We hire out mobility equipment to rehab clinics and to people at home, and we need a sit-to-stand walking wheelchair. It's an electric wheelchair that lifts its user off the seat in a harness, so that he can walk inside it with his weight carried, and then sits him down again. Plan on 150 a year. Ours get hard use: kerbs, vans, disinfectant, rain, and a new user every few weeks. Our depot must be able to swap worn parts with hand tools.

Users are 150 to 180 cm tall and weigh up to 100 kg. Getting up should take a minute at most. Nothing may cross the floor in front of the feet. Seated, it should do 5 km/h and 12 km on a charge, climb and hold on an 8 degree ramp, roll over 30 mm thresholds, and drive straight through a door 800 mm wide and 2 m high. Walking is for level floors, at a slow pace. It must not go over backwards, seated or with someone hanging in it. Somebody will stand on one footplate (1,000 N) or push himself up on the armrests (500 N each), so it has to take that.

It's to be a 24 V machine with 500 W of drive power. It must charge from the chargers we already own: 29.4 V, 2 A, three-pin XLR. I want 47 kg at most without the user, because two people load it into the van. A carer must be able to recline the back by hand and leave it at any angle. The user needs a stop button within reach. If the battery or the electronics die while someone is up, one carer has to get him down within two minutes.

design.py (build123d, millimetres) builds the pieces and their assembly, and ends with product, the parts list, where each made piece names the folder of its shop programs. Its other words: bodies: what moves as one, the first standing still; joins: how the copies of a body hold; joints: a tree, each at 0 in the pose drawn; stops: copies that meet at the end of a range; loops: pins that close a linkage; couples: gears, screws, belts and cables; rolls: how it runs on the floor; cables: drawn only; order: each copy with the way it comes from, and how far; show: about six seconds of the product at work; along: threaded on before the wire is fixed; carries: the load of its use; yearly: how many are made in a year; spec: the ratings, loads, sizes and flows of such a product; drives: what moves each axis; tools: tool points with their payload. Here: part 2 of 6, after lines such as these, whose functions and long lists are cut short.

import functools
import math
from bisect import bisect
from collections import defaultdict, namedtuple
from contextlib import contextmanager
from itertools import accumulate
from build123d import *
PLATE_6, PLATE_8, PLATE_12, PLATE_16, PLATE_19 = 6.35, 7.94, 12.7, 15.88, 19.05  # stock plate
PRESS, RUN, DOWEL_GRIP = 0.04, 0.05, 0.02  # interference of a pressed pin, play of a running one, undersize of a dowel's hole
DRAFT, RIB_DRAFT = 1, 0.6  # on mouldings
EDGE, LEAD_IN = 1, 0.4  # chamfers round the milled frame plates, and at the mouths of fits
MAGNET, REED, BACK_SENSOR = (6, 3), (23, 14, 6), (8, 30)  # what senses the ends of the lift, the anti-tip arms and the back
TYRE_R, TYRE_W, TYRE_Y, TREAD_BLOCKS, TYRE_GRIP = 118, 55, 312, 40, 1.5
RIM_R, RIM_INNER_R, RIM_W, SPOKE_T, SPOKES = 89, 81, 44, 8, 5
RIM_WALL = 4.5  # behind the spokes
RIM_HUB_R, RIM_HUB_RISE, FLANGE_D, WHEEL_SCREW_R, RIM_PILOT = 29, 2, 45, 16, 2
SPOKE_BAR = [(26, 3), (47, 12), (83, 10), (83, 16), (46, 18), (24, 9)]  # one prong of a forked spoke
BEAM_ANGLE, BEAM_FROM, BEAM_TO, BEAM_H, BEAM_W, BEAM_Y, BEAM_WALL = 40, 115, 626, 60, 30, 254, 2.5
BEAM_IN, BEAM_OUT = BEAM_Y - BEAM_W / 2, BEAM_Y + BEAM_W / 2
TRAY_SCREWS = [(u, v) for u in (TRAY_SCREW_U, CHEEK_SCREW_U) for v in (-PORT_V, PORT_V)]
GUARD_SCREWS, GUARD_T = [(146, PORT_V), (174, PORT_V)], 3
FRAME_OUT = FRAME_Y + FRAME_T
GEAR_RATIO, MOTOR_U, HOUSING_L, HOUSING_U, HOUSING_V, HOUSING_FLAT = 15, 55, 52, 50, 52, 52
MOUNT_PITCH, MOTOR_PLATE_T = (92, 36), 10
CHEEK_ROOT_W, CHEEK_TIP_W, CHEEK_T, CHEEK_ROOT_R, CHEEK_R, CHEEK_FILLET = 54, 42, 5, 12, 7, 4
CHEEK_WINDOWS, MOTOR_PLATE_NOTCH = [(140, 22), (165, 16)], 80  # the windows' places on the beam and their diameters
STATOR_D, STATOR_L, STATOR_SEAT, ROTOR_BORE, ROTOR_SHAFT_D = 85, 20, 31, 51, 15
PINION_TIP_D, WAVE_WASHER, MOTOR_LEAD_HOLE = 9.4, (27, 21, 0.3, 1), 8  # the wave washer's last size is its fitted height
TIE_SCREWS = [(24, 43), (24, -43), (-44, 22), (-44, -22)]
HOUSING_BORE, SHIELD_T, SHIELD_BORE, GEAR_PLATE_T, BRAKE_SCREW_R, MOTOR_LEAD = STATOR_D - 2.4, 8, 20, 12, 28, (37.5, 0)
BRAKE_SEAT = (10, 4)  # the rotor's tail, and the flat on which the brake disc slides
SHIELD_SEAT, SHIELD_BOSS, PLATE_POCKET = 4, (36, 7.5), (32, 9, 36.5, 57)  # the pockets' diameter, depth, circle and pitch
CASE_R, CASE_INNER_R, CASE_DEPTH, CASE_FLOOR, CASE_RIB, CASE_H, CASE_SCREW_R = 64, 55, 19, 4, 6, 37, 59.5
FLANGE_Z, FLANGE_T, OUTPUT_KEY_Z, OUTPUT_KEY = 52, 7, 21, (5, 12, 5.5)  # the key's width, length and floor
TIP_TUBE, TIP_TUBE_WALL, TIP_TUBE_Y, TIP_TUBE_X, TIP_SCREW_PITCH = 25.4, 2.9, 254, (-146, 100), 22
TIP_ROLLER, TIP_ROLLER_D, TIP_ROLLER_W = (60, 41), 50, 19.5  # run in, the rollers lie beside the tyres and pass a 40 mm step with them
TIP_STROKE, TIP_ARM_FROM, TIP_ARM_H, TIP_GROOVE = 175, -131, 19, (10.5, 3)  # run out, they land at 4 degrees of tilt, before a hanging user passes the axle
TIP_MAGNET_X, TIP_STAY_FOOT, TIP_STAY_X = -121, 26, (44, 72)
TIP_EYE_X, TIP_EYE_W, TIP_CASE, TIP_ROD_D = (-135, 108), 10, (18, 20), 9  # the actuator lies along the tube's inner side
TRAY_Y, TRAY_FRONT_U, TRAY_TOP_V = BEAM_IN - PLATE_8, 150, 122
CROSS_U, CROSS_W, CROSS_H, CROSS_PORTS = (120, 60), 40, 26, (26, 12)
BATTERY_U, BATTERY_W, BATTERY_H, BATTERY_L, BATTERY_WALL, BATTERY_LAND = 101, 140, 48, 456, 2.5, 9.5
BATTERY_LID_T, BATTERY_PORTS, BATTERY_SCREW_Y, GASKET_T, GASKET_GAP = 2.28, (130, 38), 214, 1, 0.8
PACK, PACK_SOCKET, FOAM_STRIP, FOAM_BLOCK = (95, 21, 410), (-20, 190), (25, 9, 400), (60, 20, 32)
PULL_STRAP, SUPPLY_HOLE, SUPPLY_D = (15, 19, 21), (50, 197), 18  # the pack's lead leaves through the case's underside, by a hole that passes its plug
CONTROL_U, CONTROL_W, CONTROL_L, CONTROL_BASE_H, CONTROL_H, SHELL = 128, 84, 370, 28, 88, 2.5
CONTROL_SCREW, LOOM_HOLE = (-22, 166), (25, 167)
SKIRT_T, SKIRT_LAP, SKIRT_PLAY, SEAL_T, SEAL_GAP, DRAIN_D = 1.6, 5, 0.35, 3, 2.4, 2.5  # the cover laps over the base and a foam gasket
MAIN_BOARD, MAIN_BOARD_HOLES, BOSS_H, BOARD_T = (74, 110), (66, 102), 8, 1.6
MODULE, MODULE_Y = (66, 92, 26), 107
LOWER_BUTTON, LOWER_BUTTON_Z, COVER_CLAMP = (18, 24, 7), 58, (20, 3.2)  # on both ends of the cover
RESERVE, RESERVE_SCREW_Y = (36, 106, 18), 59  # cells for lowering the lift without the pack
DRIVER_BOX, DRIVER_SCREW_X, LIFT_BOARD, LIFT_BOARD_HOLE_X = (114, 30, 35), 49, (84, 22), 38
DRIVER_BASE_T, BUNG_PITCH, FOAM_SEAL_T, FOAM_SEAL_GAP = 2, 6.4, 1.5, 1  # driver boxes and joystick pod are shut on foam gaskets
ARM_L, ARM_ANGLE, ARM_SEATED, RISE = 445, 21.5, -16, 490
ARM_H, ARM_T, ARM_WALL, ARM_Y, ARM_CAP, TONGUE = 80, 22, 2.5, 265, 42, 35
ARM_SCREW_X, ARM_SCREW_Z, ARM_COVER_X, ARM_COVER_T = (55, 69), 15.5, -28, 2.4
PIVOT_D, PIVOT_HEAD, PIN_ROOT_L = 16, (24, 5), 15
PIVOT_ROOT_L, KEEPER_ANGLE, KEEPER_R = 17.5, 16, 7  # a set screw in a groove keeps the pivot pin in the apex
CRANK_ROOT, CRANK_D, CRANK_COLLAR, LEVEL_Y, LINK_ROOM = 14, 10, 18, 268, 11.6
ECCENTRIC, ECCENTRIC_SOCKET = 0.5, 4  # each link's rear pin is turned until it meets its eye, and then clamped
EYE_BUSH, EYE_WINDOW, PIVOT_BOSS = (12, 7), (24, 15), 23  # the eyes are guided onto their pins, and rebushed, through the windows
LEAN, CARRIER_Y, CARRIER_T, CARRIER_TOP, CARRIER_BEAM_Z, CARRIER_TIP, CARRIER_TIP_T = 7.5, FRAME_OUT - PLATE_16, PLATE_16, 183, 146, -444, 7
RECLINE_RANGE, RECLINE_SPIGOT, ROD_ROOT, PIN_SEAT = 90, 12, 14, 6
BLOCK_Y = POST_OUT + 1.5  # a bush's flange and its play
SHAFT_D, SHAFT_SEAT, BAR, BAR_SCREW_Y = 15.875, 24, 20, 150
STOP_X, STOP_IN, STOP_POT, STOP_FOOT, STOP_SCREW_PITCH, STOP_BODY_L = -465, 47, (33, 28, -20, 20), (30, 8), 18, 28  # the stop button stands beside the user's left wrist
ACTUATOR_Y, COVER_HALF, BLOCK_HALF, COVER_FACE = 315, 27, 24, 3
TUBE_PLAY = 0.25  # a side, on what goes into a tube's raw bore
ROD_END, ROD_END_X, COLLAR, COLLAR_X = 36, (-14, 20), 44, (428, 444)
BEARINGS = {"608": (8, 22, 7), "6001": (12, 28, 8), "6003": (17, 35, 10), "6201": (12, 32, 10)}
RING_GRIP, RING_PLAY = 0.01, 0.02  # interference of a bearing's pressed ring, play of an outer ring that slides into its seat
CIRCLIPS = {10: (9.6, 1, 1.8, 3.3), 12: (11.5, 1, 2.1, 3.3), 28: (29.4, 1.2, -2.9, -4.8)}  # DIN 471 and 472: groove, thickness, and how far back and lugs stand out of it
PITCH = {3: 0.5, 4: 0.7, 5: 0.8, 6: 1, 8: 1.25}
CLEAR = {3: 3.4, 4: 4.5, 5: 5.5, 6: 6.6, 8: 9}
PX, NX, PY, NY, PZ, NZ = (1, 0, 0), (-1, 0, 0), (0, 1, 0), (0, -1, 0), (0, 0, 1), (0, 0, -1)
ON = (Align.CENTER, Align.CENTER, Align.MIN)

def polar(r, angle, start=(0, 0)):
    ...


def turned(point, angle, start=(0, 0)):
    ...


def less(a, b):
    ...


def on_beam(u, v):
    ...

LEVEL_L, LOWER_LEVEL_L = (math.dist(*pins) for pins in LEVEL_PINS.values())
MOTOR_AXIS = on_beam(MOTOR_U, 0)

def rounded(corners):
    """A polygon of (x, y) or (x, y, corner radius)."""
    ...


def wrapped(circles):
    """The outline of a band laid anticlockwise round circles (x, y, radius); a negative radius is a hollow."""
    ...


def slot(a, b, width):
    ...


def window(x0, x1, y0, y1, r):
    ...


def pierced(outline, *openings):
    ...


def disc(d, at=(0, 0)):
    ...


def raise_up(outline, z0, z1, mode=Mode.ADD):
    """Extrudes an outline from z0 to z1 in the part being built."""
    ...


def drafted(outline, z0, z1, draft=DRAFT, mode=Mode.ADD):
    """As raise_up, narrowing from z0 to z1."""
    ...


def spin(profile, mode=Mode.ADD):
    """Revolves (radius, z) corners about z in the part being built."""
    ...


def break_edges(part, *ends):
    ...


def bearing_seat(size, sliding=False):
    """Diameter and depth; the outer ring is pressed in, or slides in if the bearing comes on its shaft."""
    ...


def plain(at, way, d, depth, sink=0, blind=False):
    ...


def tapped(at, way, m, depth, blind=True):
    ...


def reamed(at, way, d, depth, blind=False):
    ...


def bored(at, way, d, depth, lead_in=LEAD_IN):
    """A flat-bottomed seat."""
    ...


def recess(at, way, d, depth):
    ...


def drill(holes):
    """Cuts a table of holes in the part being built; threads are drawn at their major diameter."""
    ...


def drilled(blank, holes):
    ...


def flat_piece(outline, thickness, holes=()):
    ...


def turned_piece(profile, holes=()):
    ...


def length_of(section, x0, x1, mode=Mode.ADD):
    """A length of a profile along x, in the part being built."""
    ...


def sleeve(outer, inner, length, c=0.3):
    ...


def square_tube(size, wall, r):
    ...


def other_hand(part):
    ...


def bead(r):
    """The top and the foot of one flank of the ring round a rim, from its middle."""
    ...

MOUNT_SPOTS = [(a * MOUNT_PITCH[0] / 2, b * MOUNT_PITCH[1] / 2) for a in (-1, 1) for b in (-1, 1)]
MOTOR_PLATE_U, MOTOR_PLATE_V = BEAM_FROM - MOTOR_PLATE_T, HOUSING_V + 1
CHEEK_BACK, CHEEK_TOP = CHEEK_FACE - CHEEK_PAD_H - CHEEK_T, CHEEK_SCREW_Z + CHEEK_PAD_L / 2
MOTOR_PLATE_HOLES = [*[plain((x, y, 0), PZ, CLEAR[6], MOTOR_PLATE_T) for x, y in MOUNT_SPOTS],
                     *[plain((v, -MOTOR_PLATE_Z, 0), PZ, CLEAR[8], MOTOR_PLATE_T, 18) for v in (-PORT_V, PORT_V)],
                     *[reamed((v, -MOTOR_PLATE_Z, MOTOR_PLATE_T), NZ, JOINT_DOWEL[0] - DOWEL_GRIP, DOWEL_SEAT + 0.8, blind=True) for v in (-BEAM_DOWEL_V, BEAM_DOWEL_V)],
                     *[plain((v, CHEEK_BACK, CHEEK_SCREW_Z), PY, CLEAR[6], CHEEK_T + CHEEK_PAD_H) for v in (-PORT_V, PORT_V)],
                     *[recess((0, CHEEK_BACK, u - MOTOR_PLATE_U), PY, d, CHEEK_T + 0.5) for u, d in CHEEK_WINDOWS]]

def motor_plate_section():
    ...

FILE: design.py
def cheek_outline():
    half = [(MOTOR_PLATE_V, 0), (MOTOR_PLATE_V, MOTOR_PLATE_T), (CHEEK_ROOT_W / 2, MOTOR_PLATE_T, CHEEK_ROOT_R), (CHEEK_TIP_W / 2, CHEEK_TOP, CHEEK_R)]
    return rounded([*half, *[(-c[0], *c[1:]) for c in half[::-1]]])


def motor_plate_outline():
    """Behind the cheek, only the ears of the inner screws are left."""
    y, notch = HOUSING_L / 2, MOTOR_PLATE_NOTCH / 2
    half = [(notch - CHEEK_BACK - y, CHEEK_BACK, CHEEK_R), (notch, -y, 4), (MOTOR_PLATE_V, -y, 4), (MOTOR_PLATE_V, y, 4)]
    return rounded([*half, *[(-x, *rest) for x, *rest in half[::-1]]])


def make_motor_plate():
    with BuildPart() as plate:
        length_of(motor_plate_section(), -MOTOR_PLATE_V, MOTOR_PLATE_V)
        extrude(Plane.XZ * cheek_outline(), amount=HOUSING_L, both=True, mode=Mode.INTERSECT)
        raise_up(motor_plate_outline(), 0, CHEEK_TOP, Mode.INTERSECT)
        drill(MOTOR_PLATE_HOLES)
    return plate.part


def housing_outline(u=0):
    """Squared off for the mounting face; the two rear corners are cut so that one lies level, for the anti-tip tube; the other takes its stay."""
    sin, cos = math.sin(math.radians(BEAM_ANGLE)), math.cos(math.radians(BEAM_ANGLE))
    half = [(u + HOUSING_U, HOUSING_V, 2), (u - (HOUSING_FLAT - HOUSING_V * cos) / sin, HOUSING_V, 2), (u - HOUSING_U, (HOUSING_FLAT - HOUSING_U * sin) / cos, 2)]
    return rounded([*half, *[(x, -y, r) for x, y, r in half[::-1]]])


MOTOR_DOWELS = [(-10, s * 47) for s in (-1, 1)]  # they centre the rotor's front bearing on the stator
HOUSING_HOLES = [
    bored((0, 0, -HOUSING_L), PZ, STATOR_D + 0.05, STATOR_SEAT),
    *[plain((x, y, -HOUSING_L), PZ, CLEAR[5] + 0.3, HOUSING_L) for x, y in TIE_SCREWS],
    *[plain((x, y, 0), NZ, 4.1, 7, blind=True) for x, y in MOTOR_DOWELS],
    *[tapped((HOUSING_U, v, z - HOUSING_L / 2), NX, 6, 12) for v, z in MOUNT_SPOTS],
    *[tapped((*turned((HOUSING_FLAT, t * TIP_SCREW_PITCH / 2), s * (90 + BEAM_ANGLE)), TIP_TUBE_Y - BEAM_OUT), (*polar(-1, s * (90 + BEAM_ANGLE)), 0), 5, 14, False) for s in (-1, 1) for t in (-1, 1)]]


def make_motor_housing():
    with BuildPart() as housing:
        raise_up(pierced(housing_outline(), disc(HOUSING_BORE)), -HOUSING_L, 0)
        drill(HOUSING_HOLES)
    return housing.part


SHIELD_HOLES = [
    bored((0, 0, SHIELD_BOSS[1]), NZ, bearing_seat("6001")[0], SHIELD_BOSS[1] - SHIELD_SEAT + BEARINGS["6001"][2]),  # shoulder and circlip hold the rear bearing against the pinion's thrust
    *[plain((x, y, -SHIELD_T), PZ, CLEAR[5], SHIELD_T) for x, y in TIE_SCREWS],
    *[tapped((*polar(BRAKE_SCREW_R, a), -SHIELD_T), PZ, 4, SHIELD_T + 2, False) for a in (60, 180, 300)],
    plain((*MOTOR_LEAD, -SHIELD_T), PZ, MOTOR_LEAD_HOLE, SHIELD_T + 2)]


SHIELD_GROOVE = (SHIELD_SEAT, SHIELD_SEAT + CIRCLIPS[28][1] + 0.1)


def make_end_shield():
    with BuildPart() as shield:
        raise_up(housing_outline(), -SHIELD_T, 0)
        raise_up(disc(STATOR_D - 0.05), 0, 2)  # pilot in the stator's bore
        raise_up(disc(SHIELD_BOSS[0]), 2, SHIELD_BOSS[1])
        raise_up(disc(SHIELD_BORE), -SHIELD_T, SHIELD_BOSS[1], Mode.SUBTRACT)
        raise_up(disc(CIRCLIPS[28][0]), *SHIELD_GROOVE, Mode.SUBTRACT)
        drill(SHIELD_HOLES)
    return shield.part


CASE_SCREWS = [polar(CASE_SCREW_R, 30 + 60 * k) for k in range(6)]
CASE_DOWELS = [polar(CASE_SCREW_R, a) for a in (105, 240)]
GEAR_PLATE_HOLES = [
    bored((0, 0, GEAR_PLATE_T), NZ, *bearing_seat("6001", sliding=True)), recess((0, 0, GEAR_PLATE_T - BEARINGS["6001"][2]), NZ, 23, 1),  # a relief for the inner ring
    bored((MOTOR_U, 0, 0), PZ, BEARINGS["6001"][1] + RING_PLAY, BEARINGS["6001"][2] + WAVE_WASHER[3]),  # the rotor's front bearing floats here
    *[recess((*polar(PLATE_POCKET[2], 180 + (k - 1.5) * PLATE_POCKET[3]), GEAR_PLATE_T), NZ, *PLATE_POCKET[:2]) for k in range(4)],
    recess((MOTOR_U, 0, GEAR_PLATE_T), NZ, 13, GEAR_PLATE_T - BEARINGS["6001"][2]),
    *[tapped((x + MOTOR_U, y, 0), PZ, 5, GEAR_PLATE_T, False) for x, y in TIE_SCREWS],
    *[tapped((x, y, GEAR_PLATE_T), NZ, 4, GEAR_PLATE_T, False) for x, y in CASE_SCREWS],
    *[reamed((x, y, GEAR_PLATE_T), NZ, 4 - DOWEL_GRIP, GEAR_PLATE_T) for x, y in CASE_DOWELS + [(x + MOTOR_U, y) for x, y in MOTOR_DOWELS]]]


def make_gear_plate():
    front = MOTOR_U + HOUSING_U - 4
    with BuildPart() as plate:
        raise_up(wrapped([(0, 0, CASE_R), (front, 4 - HOUSING_V, 4), (front, HOUSING_V - 4, 4)]), 0, GEAR_PLATE_T)
        drill(GEAR_PLATE_HOLES)
    return plate.part


CASE_TOP = CASE_DEPTH + CASE_FLOOR
CASE_HOLES = [
    bored((0, 0, CASE_DEPTH), PZ, *bearing_seat("6003")), bored((0, 0, CASE_DEPTH + BEARINGS["6003"][2]), PZ, 30, CASE_H - CASE_DEPTH - BEARINGS["6003"][2], 0),
    *[plain((x, y, 0), PZ, CLEAR[4], CASE_TOP) for x, y in CASE_SCREWS], *[plain((x, y, 0), PZ, 4.1, 8, blind=True) for x, y in CASE_DOWELS]]


def make_gearcase():
    with BuildSketch() as ribs:
        Circle(23)
        for k in range(3):
            SlotOverall(2 * CASE_INNER_R, 4, rotation=60 * k)
        fillet([v for v in ribs.vertices() if abs(math.hypot(v.X, v.Y) - 23) < 0.1 and abs(v.Y) > 0.1], 5)
    with BuildPart() as case:
        raise_up(disc(2 * CASE_R), 0, CASE_TOP)
        raise_up(ribs.sketch, CASE_TOP, CASE_TOP + CASE_RIB)
        raise_up(disc(44), CASE_TOP, CASE_H)
        raise_up(disc(2 * CASE_INNER_R), 0, CASE_DEPTH, Mode.SUBTRACT)
        raise_up(disc(13, (MOTOR_U, 0)), 0, CASE_DEPTH, Mode.SUBTRACT)  # room for the pinion
        drill(CASE_HOLES)
    return case.part


ROTOR_Z = STATOR_SEAT - HOUSING_L - STATOR_L - 2
ROTOR_HUB_PROFILE = [((ROTOR_SHAFT_D - 1.5 * PRESS) / 2, 0), (ROTOR_BORE / 2 - 0.5, 0), (ROTOR_BORE / 2 - 0.02, 0.5), (ROTOR_BORE / 2 - 0.02, STATOR_L + 4), (ROTOR_BORE / 2 + 2, STATOR_L + 4),
                     (ROTOR_BORE / 2 + 2, STATOR_L + 7), ((ROTOR_SHAFT_D - 1.5 * PRESS) / 2, STATOR_L + 7)]


def make_rotor_hub():
    return turned_piece(ROTOR_HUB_PROFILE)


FLANGE_FACE, OUTPUT_TAIL_R = FLANGE_Z + FLANGE_T, (BEARINGS["6001"][0] + RING_GRIP) / 2
OUTPUT_PROFILE = [(0, 4), (5.5, 4), (OUTPUT_TAIL_R, 4.5), (OUTPUT_TAIL_R, GEAR_PLATE_T), (8, GEAR_PLATE_T), (8.5, GEAR_PLATE_T + 1.5), (8.5, FLANGE_Z), (FLANGE_D / 2 - RUN / 2, FLANGE_Z),
                  (FLANGE_D / 2 - RUN / 2, FLANGE_FACE - 0.5), (FLANGE_D / 2 - 0.5, FLANGE_FACE), (0, FLANGE_FACE)]
WHEEL_SCREWS = [polar(WHEEL_SCREW_R, 120 * k) for k in range(3)]
OUTPUT_HOLES = [tapped((x, y, FLANGE_FACE), NZ, 6, FLANGE_T, False) for x, y in WHEEL_SCREWS]


def make_output_shaft():
    width, length, floor = OUTPUT_KEY
    with BuildPart() as shaft:
        spin(OUTPUT_PROFILE)
        extrude(Plane.YZ.offset(floor) * slot(*[(0, OUTPUT_KEY_Z + s * (length - width) / 2) for s in (-1, 1)], width), amount=width, dir=PX, mode=Mode.SUBTRACT)  # keyway for DIN 6885 A 5 x 5 x 12
        drill(OUTPUT_HOLES)
    return shaft.part


RIM_TOP = RIM_W + RIM_HUB_RISE
RIM_BEAD = [(r, RIM_W / 2 + way * z) for way in (-1, 1) for r, z in bead(RIM_R)[::way]]
RIM_PROFILE = [(RIM_R - RIM_WALL, 0), (RIM_R - 1, 0), (RIM_R, 1), *RIM_BEAD, (RIM_R, RIM_W - 1), (RIM_R - 1, RIM_W), (RIM_HUB_R, RIM_W), (RIM_HUB_R - 2, RIM_TOP), (0, RIM_TOP),
               (0, RIM_W - SPOKE_T + RIM_PILOT), (FLANGE_D / 2, RIM_W - SPOKE_T + RIM_PILOT), (FLANGE_D / 2, RIM_W - SPOKE_T), (RIM_INNER_R, RIM_W - SPOKE_T),
               (RIM_R - RIM_WALL, RIM_W - SPOKE_T - 4)]
RIM_HOLES = [plain((x, y, RIM_TOP), NZ, CLEAR[6], SPOKE_T, 13.5) for x, y in WHEEL_SCREWS]


def make_wheel_rim():
    with BuildSketch() as openings:
        Circle(RIM_INNER_R - 0.5)
        Circle(RIM_HUB_R + 0.5, mode=Mode.SUBTRACT)
        for k in range(SPOKES):
            for way in (-1, 1):
                add(Rot(0, 0, 18 + k * 360 / SPOKES) * rounded([(x, way * y) for x, y in SPOKE_BAR]), mode=Mode.SUBTRACT)
        fillet(openings.vertices(), 3)
    with BuildPart() as rim:
        spin(RIM_PROFILE)
        raise_up(openings.sketch, RIM_W - SPOKE_T - 1, RIM_TOP, Mode.SUBTRACT)
        drill(RIM_HOLES)
    return rim.part


def make_drive_tyre():
    w = TYRE_W / 2
    half = [*bead(RIM_R - TYRE_GRIP), (RIM_R - TYRE_GRIP, RIM_W / 2), (RIM_R + 7, w, 8), (TYRE_R, w, 14)]
    with BuildPart() as tyre:
        spin([*half, *[(c[0], -c[1], *c[2:]) for c in half[::-1]]])
        for z in (-9, -1, 7):
            spin([(TYRE_R - 2, z), (TYRE_R + 1, z), (TYRE_R + 1, z + 2), (TYRE_R - 2, z + 2)], Mode.SUBTRACT)
        for way in (-1, 1):
            with PolarLocations(TYRE_R - 2, TREAD_BLOCKS, 2 * way):
                with Locations(Location((0, 0, way * 21), (0, -way * 40, 0))):
                    Box(6, 4, 19, mode=Mode.SUBTRACT)  # notches in the shoulders
    return tyre.part


def make_stator():
    with BuildPart() as stator:
        raise_up(pierced(disc(STATOR_D), disc(63)), 0, STATOR_L)
        with PolarLocations(31.5, 12):
            Box(3, 2, STATOR_L, align=ON, mode=Mode.SUBTRACT)
    return stator.part


def make_windings():
    with BuildPart() as coils:
        raise_up(pierced(disc(80), disc(66)), 0, 1)
        with PolarLocations(36.2, 12, 15):
            Box(6, 15, 5.5, align=ON)
        fillet(coils.edges().group_by(Axis.Z)[-1], 2)
    return coils.part


def make_rotor():
    with BuildPart() as rotor:
        raise_up(pierced(disc(61.8), disc(ROTOR_BORE)), 0, STATOR_L + 4)
        with PolarLocations(31, 10):
            Box(5, 1, STATOR_L + 4, align=ON, mode=Mode.SUBTRACT)  # between the magnets
    return rotor.part


def make_pinion_shaft():
    """Six helical teeth on a pitch circle of 6.9; the shaft keeps its 12 mm up to their run-out."""
    seat, r, (groove, thick, *_), rear = BEARINGS["6001"][2], 6.005, CIRCLIPS[12], SHIELD_SEAT - HOUSING_L
    clip = [(r, rear - seat - thick - 0.1), (groove / 2, rear - seat - thick - 0.1), (groove / 2, rear - seat), (r, rear - seat)]
    (d, flat), tail = BRAKE_SEAT, rear - seat - 2.5
    with BuildPart() as shaft:
        spin([(0, -90), (d / 2 - 0.5, -90), (d / 2, -89.5), (d / 2, tail), (r, tail), *clip, (r, rear), (ROTOR_SHAFT_D / 2, rear), (ROTOR_SHAFT_D / 2, 0),
              (r, 0), (r, seat), (5.9, seat), (5.9, 11), (PINION_TIP_D / 2, 13.5, 3), (PINION_TIP_D / 2, 29), (0, 29)])
        raise_up(window(flat, d, -d, d, 0), -90, tail - 1, Mode.SUBTRACT)
    return shaft.part


def make_gear_wheel():
    top, r = GEAR_PLATE_T + CASE_DEPTH, MOTOR_U - PINION_TIP_D / 2 - 0.3
    with BuildPart() as wheel:
        spin([(8.47, 14), (r, 14), (r, 28), (44, 28), (44, 20), (15, 20), (15, 29), (11, 29), (11, top), (8.47, top)])
        with PolarLocations(30, 6, 30):
            Cylinder(11, top, align=ON, mode=Mode.SUBTRACT)
        raise_up(window(0, 10.8, -2.5, 2.5, 0), 14, 29, Mode.SUBTRACT)
        raise_up(window(0, 10.6, -2.5, 2.5, 0), 29, top, Mode.SUBTRACT)
    return wheel.part


def make_brake():
    with BuildPart() as brake:
        spin([(9, 0), (33, 0), (33, 36, 4), (0, 36), (0, 32), (9, 32), (9, 9), (24.5, 9), (24.5, 4), (9, 4)])
        drill([plain((*polar(BRAKE_SCREW_R, a), 0), PZ, CLEAR[4], 36) for a in (60, 180, 300)])
        with Locations([(*polar(BRAKE_SCREW_R, a), 22) for a in (60, 180, 300)]):
            Cylinder(4, 14, align=ON, mode=Mode.SUBTRACT)
        raise_up(window(30, 50, -4, 4, 0), 20, 23)  # release lever
        raise_up(window(30, 39.5, -10, 10, 1), 9, 19)  # its microswitch, which opens when the lever is thrown
        raise_up(window(35, 38, -2, 2, 0.5), 19, 20)
    return brake.part


def make_brake_disc():
    d, flat = BRAKE_SEAT
    with BuildPart() as rotor:
        spin([(0, 2), (8.5, 2), (8.5, 4.2), (24, 4.2), (24, 8.8), (8.5, 8.8), (8.5, 16), (0, 16)])
        raise_up(pierced(disc(d + 0.03), window(flat + 0.015, d, -d, d, 0)), 2, 16, Mode.SUBTRACT)
    return rotor.part


def make_brake_grip():
    with BuildPart() as grip:
        raise_up(wrapped([(56, 0, 6), (92, 0, 8)]), 17, 26)
        raise_up(window(44, 56, -6, 6, 1), 17, 26)
        raise_up(window(30, 50, -4, 4, 0), 20, 23, Mode.SUBTRACT)
    return grip.part


def make_wave_washer():
    """Drawn as the room that its three waves take when fitted; free, it stands 2.5 high."""
    outer, inner, _, high = WAVE_WASHER
    return make_washer(outer, inner, high)


def make_shaft_seal():
    return turned_piece([(14.5, 0), (15, 0.7), (15, 7), (13.2, 7), (13.2, 2), (10.6, 2), (10.8, 6.6), (10, 6.6), (8.5, 5), (9.9, 2), (10, 0)])


TIP_TUBE_Z = MOTOR_AXIS[1] - HOUSING_FLAT - TIP_TUBE / 2
TIP_TUBE_HOLES = [  # the heads pass the near wall and bear on the far one
    *[plain((MOTOR_AXIS[0] + t * TIP_SCREW_PITCH / 2, -TIP_TUBE / 2, 0), PY, d, depth) for t in (-1, 1) for d, depth in ((CLEAR[5], TIP_TUBE), (10, TIP_TUBE_WALL))],
    plain((TIP_EYE_X[0], 0, TIP_TUBE / 2), NZ, CLEAR[4], TIP_TUBE)]
TIP_ARM_HOLES = [plain((TIP_MAGNET_X, TIP_TUBE_Z - TIP_ARM_H / 2, PLATE_19 / 2), PY, MAGNET[0] + 0.1, MAGNET[1] + 0.5, blind=True),
                 *[tapped((*at, PLATE_19), NZ, m, PLATE_19 + 2 * PITCH[m], False) for at, m in ((TIP_ROLLER, 8), ((TIP_EYE_X[1], TIP_TUBE_Z), 4))]]
TIP_CASE_Y = TIP_TUBE_Y - (TIP_TUBE + TIP_CASE[0]) / 2
TIP_SPACER_PROFILE = sleeve(9, 4.3, TIP_TUBE_Y - (PLATE_19 + TIP_EYE_W) / 2 - TIP_CASE_Y)
TIP_ARM_TOP, TIP_GROOVE_TO = TIP_TUBE_Z + TIP_ARM_H / 2, MOTOR_AXIS[0] + TIP_SCREW_PITCH / 2 + 2
ROLLER_PROFILE = sleeve(TIP_ROLLER_D, 10.2, TIP_ROLLER_W, 3)


def make_left_anti_tip_tube():
    with BuildPart() as tube:
        length_of(square_tube(TIP_TUBE, TIP_TUBE_WALL, 2), *TIP_TUBE_X)
        drill(TIP_TUBE_HOLES)
    return tube.part


def make_right_anti_tip_tube():
    return other_hand(make_left_anti_tip_tube())


def make_tube_plug():
    h, i = TIP_TUBE / 2, TIP_TUBE / 2 - TIP_TUBE_WALL + PRESS
    with BuildPart() as plug:
        raise_up(window(-h, h, -h, h, 2), 0, 4)
        fillet(plug.edges().group_by(Axis.Z)[-1], 1.6)
        raise_up(window(1 - i, i - 1, 1 - i, i - 1, 0.5), -8, 0)
        for z in (-3.5, -7):
            raise_up(window(-i, i, -i, i, 0.5), z, z + 1)  # ribs, as fitted
        raise_up(window(2.6 - i, i - 2.6, 2.6 - i, i - 2.6, 0.5), -8, 0, Mode.SUBTRACT)
    return plug.part


def anti_tip_arm_outline():
    """A bar whose head hooks round the tube's mouth and carries the roller under it."""
    mouth, low = TIP_TUBE_X[1], TIP_ARM_TOP - TIP_ARM_H
    return wrapped([(TIP_ARM_FROM + 1.5, low + 1.5, 1.5), (mouth, low - 3.5, -3.5), (*TIP_ROLLER, 12), (mouth + 8, low - 8, 14), (mouth + 12, TIP_ARM_TOP - 10, 10),
                    (TIP_ARM_FROM + 1.5, TIP_ARM_TOP - 1.5, 1.5)])


def anti_tip_groove():
    """Seen from above: it passes the heads of the tube's screws."""
    return slot((TIP_ARM_FROM - TIP_GROOVE[0], -PLATE_19 / 2), (TIP_GROOVE_TO, -PLATE_19 / 2), TIP_GROOVE[0])

def make_anti_tip_arm():
    groove = Plane((0, TIP_ARM_TOP, 0), PX, PY) * anti_tip_groove()
    with BuildPart() as arm:
        raise_up(anti_tip_arm_outline(), 0, PLATE_19)
        extrude(groove, amount=TIP_GROOVE[1], dir=NY, mode=Mode.SUBTRACT)
        drill(TIP_ARM_HOLES)
    return arm.part


REAR_FLAT = 90 - 2 * BEAM_ANGLE  # the way that the motor housing's second flat faces


def on_flat(out, along):
    return turned((HOUSING_FLAT + out, along), REAR_FLAT, MOTOR_AXIS)


TIP_STAY_HOLES = [plain((*on_flat(TIP_STAY_FOOT, t * TIP_SCREW_PITCH / 2), PLATE_12 / 2), (*polar(-1, REAR_FLAT), 0), CLEAR[5], TIP_STAY_FOOT) for t in (-1, 1)]


def anti_tip_stay_outline():
    """It stands on the tube's rear end and leads the roller's load into the motor housing."""
    top = TIP_TUBE_Z + TIP_TUBE / 2
    return rounded([(*on_flat(0, 18), 1), (*on_flat(0, -26), 10), (TIP_STAY_X[0], top, 2), (TIP_STAY_X[1], top, 1), (TIP_STAY_X[1], top + 8, 5),
                    (*on_flat(TIP_STAY_FOOT, -20), 5), (*on_flat(TIP_STAY_FOOT, 18), 1)])


def make_anti_tip_stay():
    return flat_piece(anti_tip_stay_outline(), PLATE_12, TIP_STAY_HOLES)


def make_magnet():
    return flat_piece(disc(MAGNET[0]), MAGNET[1])


def make_reed_switch():
    return flat_piece(window(-REED[0] / 2, REED[0] / 2, -REED[1] / 2, REED[1] / 2, 1), REED[2])


def make_tip_actuator():
    """Its case: a lug, the motor, and the tube that guides the rod."""
    (wide, high), (x0, x1) = TIP_CASE, TIP_EYE_X
    with BuildPart() as case:
        raise_up(slot((x0, 0), (x0 + 10, 0), 10), -wide / 2, wide / 2)
        length_of(window(-high / 2, high / 2, -wide / 2, wide / 2, 3), x0 + 8, x0 + 50)
        length_of(window(-7, 7, -7, 7, 2), x0 + 50, x1 - 9)
        length_of(disc(TIP_ROD_D + RUN), x1 - TIP_STROKE - 35, x1, Mode.SUBTRACT)
        drill([plain((x0, 0, wide / 2), NZ, 4.2, wide)])
    return case.part


def make_tip_actuator_rod():
    x = TIP_EYE_X[1]
    with BuildPart() as rod:
        length_of(disc(TIP_ROD_D), x - TIP_STROKE - 33, x)
        raise_up(disc(11, (x, 0)), -TIP_EYE_W / 2, TIP_EYE_W / 2)
        drill([plain((x, 0, TIP_EYE_W / 2), NZ, 4.2, TIP_EYE_W)])
    return rod.part


def make_tip_spacer():
    return turned_piece(TIP_SPACER_PROFILE)


def make_anti_tip_roller():
    return turned_piece(ROLLER_PROFILE)


@functools.cache
def make_left_mudguard():
    """x and y about the axle, z outward from the beam."""
    screws = [less(on_beam(u, v), (0, TYRE_R)) for u, v in GUARD_SCREWS]
    blade = rounded([(-160, 150), (-100, 155, 300), (62, 153, 150), (140, 82), (137.3, 79), (60.4, 149, 146), (-100, 151, 296), (-159.7, 146)])
    flange = rounded([(-158, 148), (-158, 134, 6), (-103, 88, 6), (-88, 102, 6), (-60, 122, 90), (55, 122, 110), (112, 72, 6), (130, 89), (61, 151, 148), (-100, 153, 298)])
    plan = rounded([(-162, 0), (142, 0), (140, 64, 22), (-120, 66, 40), (-161, 24, 10)])
    with BuildPart() as guard:
        drafted(blade, 0, 67, RIB_DRAFT)
        extrude(Plane.XZ * plan, amount=200, dir=PY, mode=Mode.INTERSECT)
        raise_up(flange, 0, GUARD_T)
        drill([plain((x, y, 0), PZ, CLEAR[5], GUARD_T) for x, y in screws])
    return guard.part


def make_right_mudguard():
    return other_hand(make_left_mudguard())


# ---------------------------------------------------------------- tray, battery and electronics

def grid(pitch, centre=(0, 0)):
    return [(centre[0] + a * pitch[0] / 2, centre[1] + b * pitch[1] / 2) for a in (-1, 1) for b in (-1, 1)]


CROSS_V = TRAY_TOP_V - CROSS_H / 2
CROSS_SCREWS = [spot for u in CROSS_U for spot in grid(CROSS_PORTS, (u, CROSS_V))]
TRAY_HOLES = [*[plain((u, v, PLATE_8), NZ, CLEAR[6], PLATE_8) for u, v in TRAY_SCREWS], *[plain((u, v, PLATE_8), NZ, CLEAR[5], PLATE_8) for u, v in CROSS_SCREWS]]


def tray_bracket_outline():
    rear = CROSS_U[1] - CROSS_W / 2
    return rounded([(BEAM_FROM + 1, -26, 3), (202, -26, 6), (202, 26, 6), (TRAY_FRONT_U, 70, 20), (TRAY_FRONT_U, TRAY_TOP_V, 3), (rear, TRAY_TOP_V, 3),
                    (rear, 90, 6), (85, 58, 10), (BEAM_FROM + 1, 58, 6)])


def make_tray_bracket():
    return flat_piece(tray_bracket_outline(), PLATE_8, TRAY_HOLES)


def cross_tube_section():
    w, h, x, y = CROSS_W / 2, CROSS_H / 2, CROSS_PORTS[0] / 2 - 4.2, 2
    room = [(x, h - 2.5, 1), (x, y, 2), (w - 2.5, y, 1)]
    room += [(a, -b, r) for a, b, r in room[::-1]]
    return pierced(window(-w, w, -h, h, 2), rounded(room + [(-a, b, r) for a, b, r in room[::-1]]), *[disc(4.2, spot) for spot in grid(CROSS_PORTS)])


CROSS_HOLES = [*[tapped((x, y, s * TRAY_Y), (0, 0, -s), 5, 16, False) for s in (-1, 1) for x, y in grid(CROSS_PORTS)],
               *[plain((0, -CROSS_H / 2, s * BATTERY_SCREW_Y), PY, CLEAR[5], CROSS_H) for s in (-1, 1)]]


def make_cross_tube():
    with BuildPart() as tube:
        raise_up(cross_tube_section(), -TRAY_Y, TRAY_Y)
        drill(CROSS_HOLES)
    return tube.part


CONTROL_X, LAND_W = CONTROL_U - BATTERY_U, 11


def battery_section():
    w, h, t = BATTERY_W / 2, BATTERY_H / 2, BATTERY_WALL
    with BuildSketch() as room:
        RectangleRounded(BATTERY_W - 2 * t, BATTERY_H - 2 * t + 1, 1.5)  # the fluted sides are the thicker walls
        for x, y in grid(BATTERY_PORTS):
            add(window(x - 4, x + 4, y - 4, y + 4, 2), mode=Mode.SUBTRACT)
        for x, s in [(u - BATTERY_U, -1) for u in CROSS_U] + [(CONTROL_X + CONTROL_SCREW[0], 1)]:
            with Locations((x, s * h)):
                RectangleRounded(LAND_W, 2 * BATTERY_LAND, 1, mode=Mode.SUBTRACT)  # lands for the screws
    flutes = [disc(5, (s * (w + 1.7), y)) for s in (-1, 1) for y in (-12, -4, 4, 12)]
    return pierced(window(-w, w, -h, h, 3), room.sketch.face(), *flutes, *[disc(2.5, spot) for spot in grid(BATTERY_PORTS)])


BATTERY_HOLES = [
    *[tapped((x, y, s * BATTERY_L / 2), (0, 0, -s), 3, 9, False) for s in (-1, 1) for x, y in grid(BATTERY_PORTS)],
    *[tapped((u - BATTERY_U, -BATTERY_H / 2, s * BATTERY_SCREW_Y), PY, 5, BATTERY_LAND, False) for u in CROSS_U for s in (-1, 1)],
    *[tapped((CONTROL_X + CONTROL_SCREW[0], BATTERY_H / 2, s * CONTROL_SCREW[1]), NY, 5, BATTERY_LAND, False) for s in (-1, 1)],
    *[plain((CONTROL_X + LOOM_HOLE[0], BATTERY_H / 2, s * LOOM_HOLE[1]), NY, 20, BATTERY_H) for s in (-1, 1)],
    plain((SUPPLY_HOLE[0], -BATTERY_H / 2, SUPPLY_HOLE[1]), PY, SUPPLY_D, BATTERY_WALL)]
SUPPLY_LEAD_D, SUPPLY_PITCH = 3.6, 5


def make_battery_case():
    with BuildPart() as case:
        raise_up(battery_section(), -BATTERY_L / 2, BATTERY_L / 2)
        drill(BATTERY_HOLES)
    return case.part


def battery_lid_outline():
    return pierced(window(-BATTERY_W / 2, BATTERY_W / 2, -BATTERY_H / 2, BATTERY_H / 2, 3), *[disc(CLEAR[3], spot) for spot in grid(BATTERY_PORTS)])


def make_battery_lid():
    return flat_piece(battery_lid_outline(), BATTERY_LID_T)


def make_battery_gasket():
    return flat_piece(battery_lid_outline(), GASKET_T)


def make_battery_pack():
    """Twenty-eight 18650 cells, seven in series, in holders; the protection board takes the last two places, with its socket on top."""
    (w, h, l), (x, z) = PACK, PACK_SOCKET
    with BuildPart() as pack:
        with Locations([(18.6 * (2 - k % 5), h / 2, 67 * (k // 5 - 2.5)) for k in range(28)]):
            Cylinder(9.1, 65)
        with Locations([(0, h / 2, 67 * (row - 3)) for row in range(7)]):
            Box(w, h, l - 6 * 67)
        with Locations((-28, h / 2, 67 * 2.5)):
            Box(36, h, 65)
        with Locations((x, h + 4, z - 12)):
            Box(16, 8, 24)
    return pack.part


def make_pull_strap():
    w, h, l = PULL_STRAP
    with BuildPart() as loop:
        length_of(pierced(window(0, h, 0, l, 3), window(1, h - 1, 1, l - 1, 2)), 0, w)
    return loop.part


def make_supply_grommet():
    r, wall = SUPPLY_D / 2, BATTERY_WALL - 0.5
    return turned_piece([(0, 1.5), (r + 1.5, 1.5), (r + 1.5, 0), (r, 0), (r, -wall), (r + 0.8, -wall), (r - 0.5, -wall - 2), (0, -wall - 2)],
                        [plain((s * SUPPLY_PITCH / 2, 0, 1.5), NZ, SUPPLY_LEAD_D, wall + 3.5) for s in (-1, 1)])


def make_foam_strip():
    return flat_piece(window(-FOAM_STRIP[0] / 2, FOAM_STRIP[0] / 2, 0, FOAM_STRIP[1], 0), FOAM_STRIP[2])


def make_foam_block():
    return flat_piece(window(-FOAM_BLOCK[0] / 2, FOAM_BLOCK[0] / 2, 0, FOAM_BLOCK[1], 0), FOAM_BLOCK[2])


def boss(spots, z0, z1, d=7):
    with Locations([(x, y, z0) for x, y in spots]):
        Cylinder(d / 2, z1 - z0, align=ON)


MAIN_SPOTS = grid(MAIN_BOARD_HOLES)
MODULE_SPOTS = [(x, s * MODULE_Y + y) for s in (-1, 1) for x, y in ((-27, -41), (27, 41))]
CONTROL_FLOOR, CONTROL_TAB, CONTROL_TAB_X = 3, (4.6, 8, 12), 13  # posts at the base's ends that the cover is screwed to


def on_cover(x, y, z):
    """A point of the cover's leaning side or end, and the way into it."""
    across = Vector(x, 0, 0) if abs(x) == CONTROL_W / 2 else Vector(0, y, 0)
    inward, lean = -across.normalized(), math.tan(math.radians(DRAFT))
    return tuple(Vector(x, y, z) + inward * lean * (z - CONTROL_BASE_H)), tuple((inward - Vector(0, 0, lean)).normalized())


COVER_SCREW_Z, CONTROL_ROOF = CONTROL_BASE_H + 8.5, CONTROL_H - SHELL
COVER_FIXINGS = [on_cover(x, s * CONTROL_L / 2, COVER_SCREW_Z) for s in (-1, 1) for x in (-CONTROL_TAB_X, CONTROL_TAB_X)]
LOWER_BUTTONS = [on_cover(0, s * CONTROL_L / 2, LOWER_BUTTON_Z) for s in (-1, 1)]
RESERVE_SPOTS = [(0, s * RESERVE_SCREW_Y) for s in (-1, 1)]
CONTROL_BASE_HOLES = [*[plain(tuple(Vector(at) + Vector(way) * SHELL), way, 1.8, CONTROL_TAB[1] + 0.5) for at, way in COVER_FIXINGS],
                      *[plain((-CONTROL_W / 2, s * CONTROL_SCREW[1], CONTROL_FLOOR + DRAIN_D / 2 + 0.3), PX, DRAIN_D, SHELL + 1) for s in (-1, 1)]]  # drains in the lowest wall
CONTROL_COVER_HOLES = [plain(at, way, d, SHELL) for d, spots in ((2.4, COVER_FIXINGS), (16.5, LOWER_BUTTONS)) for at, way in spots]
SKIRT_Z, SKIRT_OUT = CONTROL_BASE_H - SKIRT_LAP, SKIRT_PLAY + SKIRT_T


def control_outline(less_by=0):
    w, l = CONTROL_W / 2 - less_by, CONTROL_L / 2 - less_by
    return window(-w, w, -l, l, 10 - less_by)


def controller_half(z, wall=0):
    """The base's or the cover's outside, from the seam to z; with wall, the room in it."""
    with BuildPart() as half:
        drafted(control_outline(wall), CONTROL_BASE_H, z)
        if z > CONTROL_BASE_H:
            fillet(half.edges().group_by(Axis.Z)[-1], 8.5 - wall)
    return half.part


def base_moulding():
    outside, room, (wide, deep, high), end = controller_half(0), controller_half(CONTROL_FLOOR, SHELL), CONTROL_TAB, CONTROL_L / 2 - SHELL
    with BuildPart() as base:
        add(outside)
        add(room, mode=Mode.SUBTRACT)
        for x, y in MAIN_SPOTS + MODULE_SPOTS:
            drafted(disc(6.5, (x, y)), CONTROL_FLOOR, CONTROL_FLOOR + BOSS_H)
        for x, s in grid((2 * CONTROL_TAB_X, 2)):
            drafted(window(x - wide / 2 - 0.3, x + wide / 2 + 0.3, *sorted((s * (end - deep - 0.3), s * (end + 1))), 0), CONTROL_FLOOR, CONTROL_BASE_H, RIB_DRAFT)
            drafted(window(x - wide / 2, x + wide / 2, *sorted((s * (end - deep), s * end)), 0), CONTROL_BASE_H, CONTROL_BASE_H + high)
        drill([*[plain((x, y, CONTROL_FLOOR + BOSS_H), NZ, 2.3, 9) for x, y in MAIN_SPOTS + MODULE_SPOTS],
               *[plain((CONTROL_SCREW[0], s * CONTROL_SCREW[1], 0), PZ, CLEAR[5], CONTROL_FLOOR) for s in (-1, 1)],
               *[plain((LOOM_HOLE[0], s * LOOM_HOLE[1], 0), PZ, 20, CONTROL_FLOOR) for s in (-1, 1)]])
    return base.part


def make_controller_base():
    return drilled(base_moulding(), CONTROL_BASE_HOLES)


def cover_outside():
    box = controller_half(CONTROL_H)
    with BuildPart() as outside:
        add(box)
        drafted(control_outline(-SKIRT_OUT), SKIRT_Z, CONTROL_BASE_H + SEAL_GAP + SHELL)
    return outside.part


def cover_moulding():
    outside, room = cover_outside(), controller_half(CONTROL_ROOF, SHELL)
    with BuildPart() as cover:
        add(outside)
        add(room, mode=Mode.SUBTRACT)
        drafted(control_outline(-SKIRT_PLAY), SKIRT_Z, CONTROL_BASE_H + SEAL_GAP, mode=Mode.SUBTRACT)  # rebate for the base's rim and the gasket
        for spot in RESERVE_SPOTS:
            drafted(disc(6, spot), CONTROL_ROOF, CONTROL_ROOF - BOSS_H)
        drill([plain((x, y, CONTROL_ROOF - BOSS_H), PZ, 2.3, BOSS_H) for x, y in RESERVE_SPOTS])
    return cover.part


CLAMP_SEAT = 1.5


def make_cover_clamp():
    """It spreads a screw's load and keeps the skirt against the base; x runs up the cover from the screw."""
    (wide, thick), step, low = COVER_CLAMP, CONTROL_BASE_H + SEAL_GAP + SHELL + 0.3 - COVER_SCREW_Z, SKIRT_Z - COVER_SCREW_Z
    with BuildPart() as clamp:
        raise_up(window(low, 5, -wide / 2, wide / 2, 2), 0, thick)
        chamfer(clamp.edges().group_by(Axis.Z)[-1], 0.5)
        raise_up(window(low, step, -wide, wide, 0), 0, SKIRT_OUT, Mode.SUBTRACT)
        drill([plain((0, 0, thick), NZ, 4.8, thick - CLAMP_SEAT), plain((0, 0, thick), NZ, 2.6, thick)])
    return clamp.part


def make_lowering_button():
    wide, high, proud = LOWER_BUTTON
    with BuildPart() as button:
        spin([(0, -26), (7.8, -26), (7.8, -9.5), (8, -9.5), (8, 0), (0, 0)])
        raise_up(window(-high / 2, high / 2, -wide / 2, wide / 2, 1), 0, proud - 2)
        raise_up(window(1.5 - high / 2, high / 2 - 1.5, 1.5 - wide / 2, wide / 2 - 1.5, 1), proud - 2, proud)
    return button.part


def make_reserve_pack():
    """Six CR123A cells in a holder with two ears."""
    wide, long, high = RESERVE
    with BuildPart() as pack:
        raise_up(window(-wide / 2, wide / 2, -long / 2, long / 2, 2), 0, high)
        fillet(pack.edges().group_by(Axis.Z)[-1], 1.5)
        raise_up(slot(*RESERVE_SPOTS, 10), BOSS_H, BOSS_H + 2.5)
        drill([plain((x, y, BOSS_H), PZ, 3.2, 2.5) for x, y in RESERVE_SPOTS])
    return pack.part


def controller_gasket_outline():
    return pierced(control_outline(), control_outline(SHELL))


def make_controller_gasket():
    return flat_piece(controller_gasket_outline(), SEAL_T)


def make_controller_cover():
    return drilled(cover_moulding(), CONTROL_COVER_HOLES)


def make_main_board():
    return flat_piece(pierced(window(-MAIN_BOARD[0] / 2, MAIN_BOARD[0] / 2, -MAIN_BOARD[1] / 2, MAIN_BOARD[1] / 2, 0), *[disc(3.2, spot) for spot in grid(MAIN_BOARD_HOLES)]), BOARD_T)


def make_motor_driver():
    w, l, h = MODULE
    with BuildPart() as module:
        Box(w, l, 2, align=ON)
        Box(w, l - 22, h - 10, align=ON)
        with GridLocations(8, 0, 8, 1):
            Box(2, l - 22, h, align=ON)  # cooling fins
        drill([plain((x, y, 0), PZ, 3.2, 2) for x, y in ((-27, -41), (27, 41))])
    return module.part


def make_stop_body():
    with BuildPart() as body:
        spin([(0, -STOP_BODY_L), (7.8, -STOP_BODY_L), (7.8, -9.5), (8, -9.5), (8, 0), (10, 0), (10, 5, 1), (0, 5)])
    return body.part


def make_stop_head():
    return turned_piece([(0, 5), (6.5, 5), (6.5, 13), (15, 13, 1.5), (15, 27, 7), (0, 27)])


def make_panel_nut(d, across, height=4):
    with BuildPart() as nut:
        with BuildSketch():
            RegularPolygon(across / 2, 6, major_radius=False)
            Circle(d / 2, mode=Mode.SUBTRACT)
        extrude(amount=height)
    return nut.part


DRIVER_BOARD_Z = DRIVER_BOX[2] - 7  # the board hangs parts down, with 7 mm under its mated plugs for the wires to bend in


DRIVER_RIM_Z, DRIVER_SPOTS = DRIVER_BASE_T + FOAM_SEAL_GAP, [(s * DRIVER_SCREW_X, 0) for s in (-1, 1)]


def driver_outline():
    return window(-DRIVER_BOX[0] / 2, DRIVER_BOX[0] / 2, -DRIVER_BOX[1] / 2, DRIVER_BOX[1] / 2, 7)


def driver_opening(less_by=0):
    """Between the box's walls and its screw posts."""
    l, w = DRIVER_SCREW_X - 5.5 - less_by, DRIVER_BOX[1] / 2 - 2 - less_by
    return window(-l, l, -w, w, 3 - less_by)


def make_driver_base():
    """The box's floor. Its lip backs the gasket, and the box's posts stand on its two spigots."""
    with BuildPart() as base:
        raise_up(driver_outline(), 0, DRIVER_BASE_T)
        raise_up(pierced(driver_opening(0.3), driver_opening(1.5)), DRIVER_BASE_T, DRIVER_RIM_Z + 3)
        boss(DRIVER_SPOTS, DRIVER_BASE_T, DRIVER_RIM_Z, 6.5)
        drill([plain((0, 0, 0), PZ, 16, DRIVER_BASE_T), *[plain((x, y, 0), PZ, 3.9, DRIVER_RIM_Z) for x, y in DRIVER_SPOTS]])
    return base.part


def driver_gasket_outline():
    return pierced(driver_outline(), driver_opening(), *[disc(6.8, spot) for spot in DRIVER_SPOTS])


def make_driver_gasket():
    return flat_piece(driver_gasket_outline(), FOAM_SEAL_T)


def make_lead_bung():
    return turned_piece(sleeve(15.5, 0, 8, 1), [plain((s * BUNG_PITCH / 2, 0, 0), PZ, 5, 8) for s in (-1, 1)])


def make_driver_box():
    l, w, h = DRIVER_BOX
    with BuildPart() as room:
        Box(l - 4, w - 4, h - 2, align=ON)
        fillet(room.edges().filter_by(lambda e: e.center().Z > 1), 5)
    with BuildPart() as box:
        Box(l, w, h, align=ON)
        fillet(box.edges().filter_by(lambda e: e.center().Z > 1), 7)
        for x in (-36, 36):  # two bands round the box
            length_of(rounded([(-w / 2 - 0.6, 0), (w / 2 + 0.6, 0), (w / 2 + 0.6, h + 0.6, 7.6), (-w / 2 - 0.6, h + 0.6, 7.6)]), x - 2, x + 2)
        add(room.part, mode=Mode.SUBTRACT)
        boss(DRIVER_SPOTS, 0, h - 1, 11)
        boss([(-LIFT_BOARD_HOLE_X, 0), (LIFT_BOARD_HOLE_X, 0)], DRIVER_BOARD_Z, h - 1)
        for s in (-1, 1):
            drill([plain((s * DRIVER_SCREW_X, 0, h), NZ, 3.9, h), plain((s * DRIVER_SCREW_X, 0, h), NZ, 7.6, h - 16), plain((s * LIFT_BOARD_HOLE_X, 0, DRIVER_BOARD_Z), PZ, 1.7, 5.6)])
        split(bisect_by=Plane.XY.offset(DRIVER_RIM_Z))
    return box.part


def make_lift_board():
    l, w = LIFT_BOARD
    return flat_piece(pierced(window(-l / 2, l / 2, -w / 2, w / 2, 0), *[disc(3.2, (s * LIFT_BOARD_HOLE_X, 0)) for s in (-1, 1)]), BOARD_T)


# ---------------------------------------------------------------- lift arms

def arm_section():
    h, t = ARM_H / 2, ARM_WALL
    return pierced(window(-h, h, 0, ARM_T, 2.5), window(t - h, h - t, t, ARM_T - t, 0.4))


ARM_SCREWS = [*ARM_SCREW_X, *[ARM_L - x for x in ARM_SCREW_X]]
ARM_HOLES = [plain((x, -ARM_H / 2, ARM_SCREW_Z), PY, CLEAR[4], ARM_WALL + 1) for x in ARM_SCREWS]


def make_arm_tube():
    with BuildPart() as tube:
        length_of(arm_section(), ARM_CAP, ARM_L - ARM_CAP)
        drill(ARM_HOLES)
    return tube.part


TONGUE_HALF, TONGUE_Z, BUSH_L, ARM_GROOVE = ARM_H / 2 - ARM_WALL - TUBE_PLAY, ARM_WALL + TUBE_PLAY, 17, (11, 13.6)
ARM_END_HOLES = [
    bored((0, 0, 0), PZ, PIVOT_D + 2, BUSH_L + 1), recess((0, 0, ARM_T), NZ, PIVOT_HEAD[0] + 0.6, ARM_T - BUSH_L), tapped((ARM_COVER_X, 0, ARM_T), NZ, 4, ARM_T - LINK_ROOM, False),
    *[plain((0, s * EYE_WINDOW[0], ARM_T), NZ, EYE_WINDOW[1], ARM_T - LINK_ROOM) for s in (-1, 1)],
    *[tapped((x, s * TONGUE_HALF, ARM_SCREW_Z), (0, -s, 0), 4, 11) for x in ARM_SCREW_X for s in (-1, 1)]]


def arm_cap_outline():
    return wrapped([(0, 0, ARM_H / 2), (ARM_CAP, -ARM_H / 2, 0), (ARM_CAP, ARM_H / 2, 0)])


def arm_groove():
    return slot((24, 0), (ARM_CAP + TONGUE + 10, 0), ARM_GROOVE[0])


def make_arm_end():
    tip = ARM_CAP + TONGUE
    room = wrapped([(0, 0, 36), (26, -52.5, -20), (tip + 20, -32.5, 0), (tip + 20, 32.5, 0), (26, 52.5, -20)])
    with BuildPart() as end:
        raise_up(arm_cap_outline(), 0, ARM_T)
        tongue = pierced(window(ARM_CAP, tip, -TONGUE_HALF, TONGUE_HALF, 0), *[disc(7, (ARM_CAP + 3.5, s * TONGUE_HALF)) for s in (-1, 1)])  # relieved at its root
        raise_up(tongue, TONGUE_Z, ARM_T - TONGUE_Z)
        raise_up(pierced(room, disc(PIVOT_BOSS), slot((41, 0), (tip + 5, 0), 21)), 0, LINK_ROOM, Mode.SUBTRACT)  # room for the level links
        raise_up(arm_groove(), ARM_GROOVE[1], ARM_T, Mode.SUBTRACT)  # cable groove
        drill(ARM_END_HOLES)
    return end.part


def make_arm_cover():
    """It hides the pivot's cap; its two spigots shut the windows and locate it."""
    top, spots = ARM_T + ARM_COVER_T, [(0, s * EYE_WINDOW[0]) for s in (-1, 1)]
    with BuildPart() as cover:
        raise_up(arm_cap_outline(), ARM_T, top)
        break_edges(cover, -1)
        boss(spots, ARM_T - 6, ARM_T, EYE_WINDOW[1] - 0.4)
        raise_up(arm_groove(), ARM_T, top, Mode.SUBTRACT)
        drill([*[plain((x, y, ARM_T - 6), PZ, EYE_WINDOW[1] - 4, 6) for x, y in spots], plain((0, 0, ARM_T), PZ, PIVOT_HEAD[0] + 1.5, 0.7),
               plain((0, 0, top), NZ, 5, ARM_COVER_T), plain((ARM_COVER_X, 0, top), NZ, CLEAR[4], ARM_COVER_T)])
    return cover.part


PIVOT_NECK = ARM_Y - FRAME_OUT + BUSH_L + 0.2
JOURNAL_R, ROOT_R = (PIVOT_D - RUN) / 2, (PIVOT_D + PRESS) / 2
JOURNAL = [(ROOT_R, -0.5), (JOURNAL_R, 0), (JOURNAL_R, PIVOT_NECK - 0.5), (JOURNAL_R - 0.5, PIVOT_NECK)]
KEEPER_GROOVE = (-PIVOT_ROOT_L / 2 - 3.1, -PIVOT_ROOT_L / 2 + 3.1)
PIVOT_PROFILE = [(2.5, -PIVOT_ROOT_L), (ROOT_R - 0.5, -PIVOT_ROOT_L), (ROOT_R, 1 - PIVOT_ROOT_L), (ROOT_R, KEEPER_GROOVE[0]), *[(KEEPER_R, z) for z in KEEPER_GROOVE],
                 (ROOT_R, KEEPER_GROOVE[1]), *JOURNAL, (2.5, PIVOT_NECK)]
PIVOT_HOLES = [tapped((0, 0, PIVOT_NECK), NZ, 6, 15)]


def make_pivot_pin():
    """Pressed to the floor of the apex's seat; its bore lets the air out."""
    return turned_piece(PIVOT_PROFILE, PIVOT_HOLES)


HUB_PIN_END = BLOCK_Y - FRAME_OUT
HUB_PIN_PROFILE = [(SHAFT_D / 2 + RUN + LEAD_IN, HUB_PIN_END), (10.7, HUB_PIN_END), (11, HUB_PIN_END + 0.3), (11, -CARRIER_T), (ROOT_R, -CARRIER_T), *JOURNAL, (CLEAR[6] / 2, PIVOT_NECK),
                   (CLEAR[6] / 2, HUB_PIN_END + SHAFT_SEAT), (SHAFT_D / 2 + RUN, HUB_PIN_END + SHAFT_SEAT), (SHAFT_D / 2 + RUN, HUB_PIN_END + LEAD_IN)]


def make_hub_pin():
    """Pressed through the carrier from inside; its sleeve holds the hub shaft's end and spaces the seat."""
    return turned_piece(HUB_PIN_PROFILE)


CRANK_SHOULDER, CRANK_TIP = LEVEL_Y - FRAME_OUT - 0.1, ARM_Y - FRAME_OUT + LINK_ROOM - 0.5


def crank_profile(stock=0):
    """With stock, before grinding."""
    root, pin = (CRANK_ROOT + PRESS) / 2, (CRANK_D - RUN) / 2
    return [(0, -PIN_ROOT_L), (root - 0.4, -PIN_ROOT_L), (root + stock, 1 - PIN_ROOT_L), (root + stock, 0), (CRANK_COLLAR / 2, 0), (CRANK_COLLAR / 2, CRANK_SHOULDER),
            (pin + stock, CRANK_SHOULDER), (pin + stock, CRANK_TIP - 0.8), (pin - 0.8, CRANK_TIP), (0, CRANK_TIP)]


def make_crank_pin():
    return turned_piece(crank_profile())


ECCENTRIC_ROOT_D, ECCENTRIC_HOLES = CRANK_ROOT - 0.02, [tapped((0, 0, -PIN_ROOT_L), PZ, 6, 12)]
SOCKET_HOLE = plain((ECCENTRIC, 0, CRANK_TIP), NZ, ECCENTRIC_SOCKET, ECCENTRIC_SOCKET + 1, blind=True)


def eccentric_profiles(stock=0):
    """The root with its collar, and the journal; with stock, before grinding."""
    root, pin, collar = ECCENTRIC_ROOT_D / 2, (CRANK_D - RUN) / 2, CRANK_COLLAR / 2
    return ([(0, -PIN_ROOT_L), (root - 0.4, -PIN_ROOT_L), (root + stock, 1 - PIN_ROOT_L), (root + stock, 0), (collar, 0), (collar, CRANK_SHOULDER), (0, CRANK_SHOULDER)],
            [(0, CRANK_SHOULDER), (pin + stock, CRANK_SHOULDER), (pin + stock, CRANK_TIP - 0.8), (pin - 0.8, CRANK_TIP), (0, CRANK_TIP)])


def make_eccentric_pin():
    """It is set by a key in its socket, through the arm's window; a screw from inside the carrier clamps it."""
    root, journal = eccentric_profiles()
    with BuildPart() as pin:
        spin(root)
        add(Pos(ECCENTRIC) * Solid.revolve(Plane.XZ * rounded(journal), 360, Axis.Z))
        raise_up(Pos(ECCENTRIC) * Rot(0, 0, 30) * hexagon(ECCENTRIC_SOCKET), CRANK_TIP - ECCENTRIC_SOCKET, CRANK_TIP, Mode.SUBTRACT)
        drill([*ECCENTRIC_HOLES, SOCKET_HOLE])
    return pin.part


def level_holes(length):
    return [reamed((x, 0, PLATE_8), NZ, EYE_BUSH[0], PLATE_8) for x in (0, length)]


def level_link_outline(length):
    """Eyes on narrow necks that pass the pivot bosses, and a belly against buckling."""
    half = [(0, 0, 9.5), (15, -19.5, -14), (length / 2, 291, 300), (length - 15, -19.5, -14)]
    return wrapped([*half, *[(length - x, -y, r) for x, y, r in half]])


def make_level_link():
    return flat_piece(level_link_outline(LEVEL_L), PLATE_8, level_holes(LEVEL_L))


def make_lower_level_link():
    return flat_piece(level_link_outline(LOWER_LEVEL_L), PLATE_8, level_holes(LOWER_LEVEL_L))


# ---------------------------------------------------------------- actuators

FOOT_PIN_COLLAR, FOOT_PIN_TIP = ACTUATOR_Y - BLOCK_HALF - 1 - BEAM_OUT, ACTUATOR_Y + BLOCK_HALF + 1.2 - BEAM_OUT
FOOT_PIN_PROFILE = [(0, 0.3 - BEAM_W), (PIVOT_D / 2 - 0.6, 0.3 - BEAM_W), (PIVOT_D / 2 - 0.015, 0.9 - BEAM_W), (PIVOT_D / 2 - 0.015, 0), (12, 0), (12, FOOT_PIN_COLLAR),
                    ((PIVOT_D - RUN) / 2, FOOT_PIN_COLLAR), ((PIVOT_D - RUN) / 2, FOOT_PIN_TIP - 0.6), (PIVOT_D / 2 - 0.6, FOOT_PIN_TIP), (0, FOOT_PIN_TIP)]
FOOT_PIN_HOLES = [tapped((0, 0, 0.3 - BEAM_W), PZ, 8, 15), tapped((0, 0, FOOT_PIN_TIP), NZ, 6, 13)]
CAP_PROFILE = sleeve(PIVOT_HEAD[0], 0, PIVOT_HEAD[1], 0.6)
CAP_HOLES = [plain((0, 0, PIVOT_HEAD[1]), NZ, CLEAR[6], PIVOT_HEAD[1], 13.5)]

def make_actuator_pin():
    return turned_piece(FOOT_PIN_PROFILE, FOOT_PIN_HOLES)


def make_pivot_cap():
    return turned_piece(CAP_PROFILE, CAP_HOLES)


ROD_COLLAR = ACTUATOR_Y - ROD_END / 2 - 1 - FRAME_OUT
ROD_GROOVE, ROD_TIP = ROD_COLLAR + 21, ROD_COLLAR + 26
ROD_FOOT, ROD_ROOT_R = 0.5 - CARRIER_T - PIN_SEAT, ROD_ROOT / 2 - 0.015  # it reaches into the recline block, as its dowel
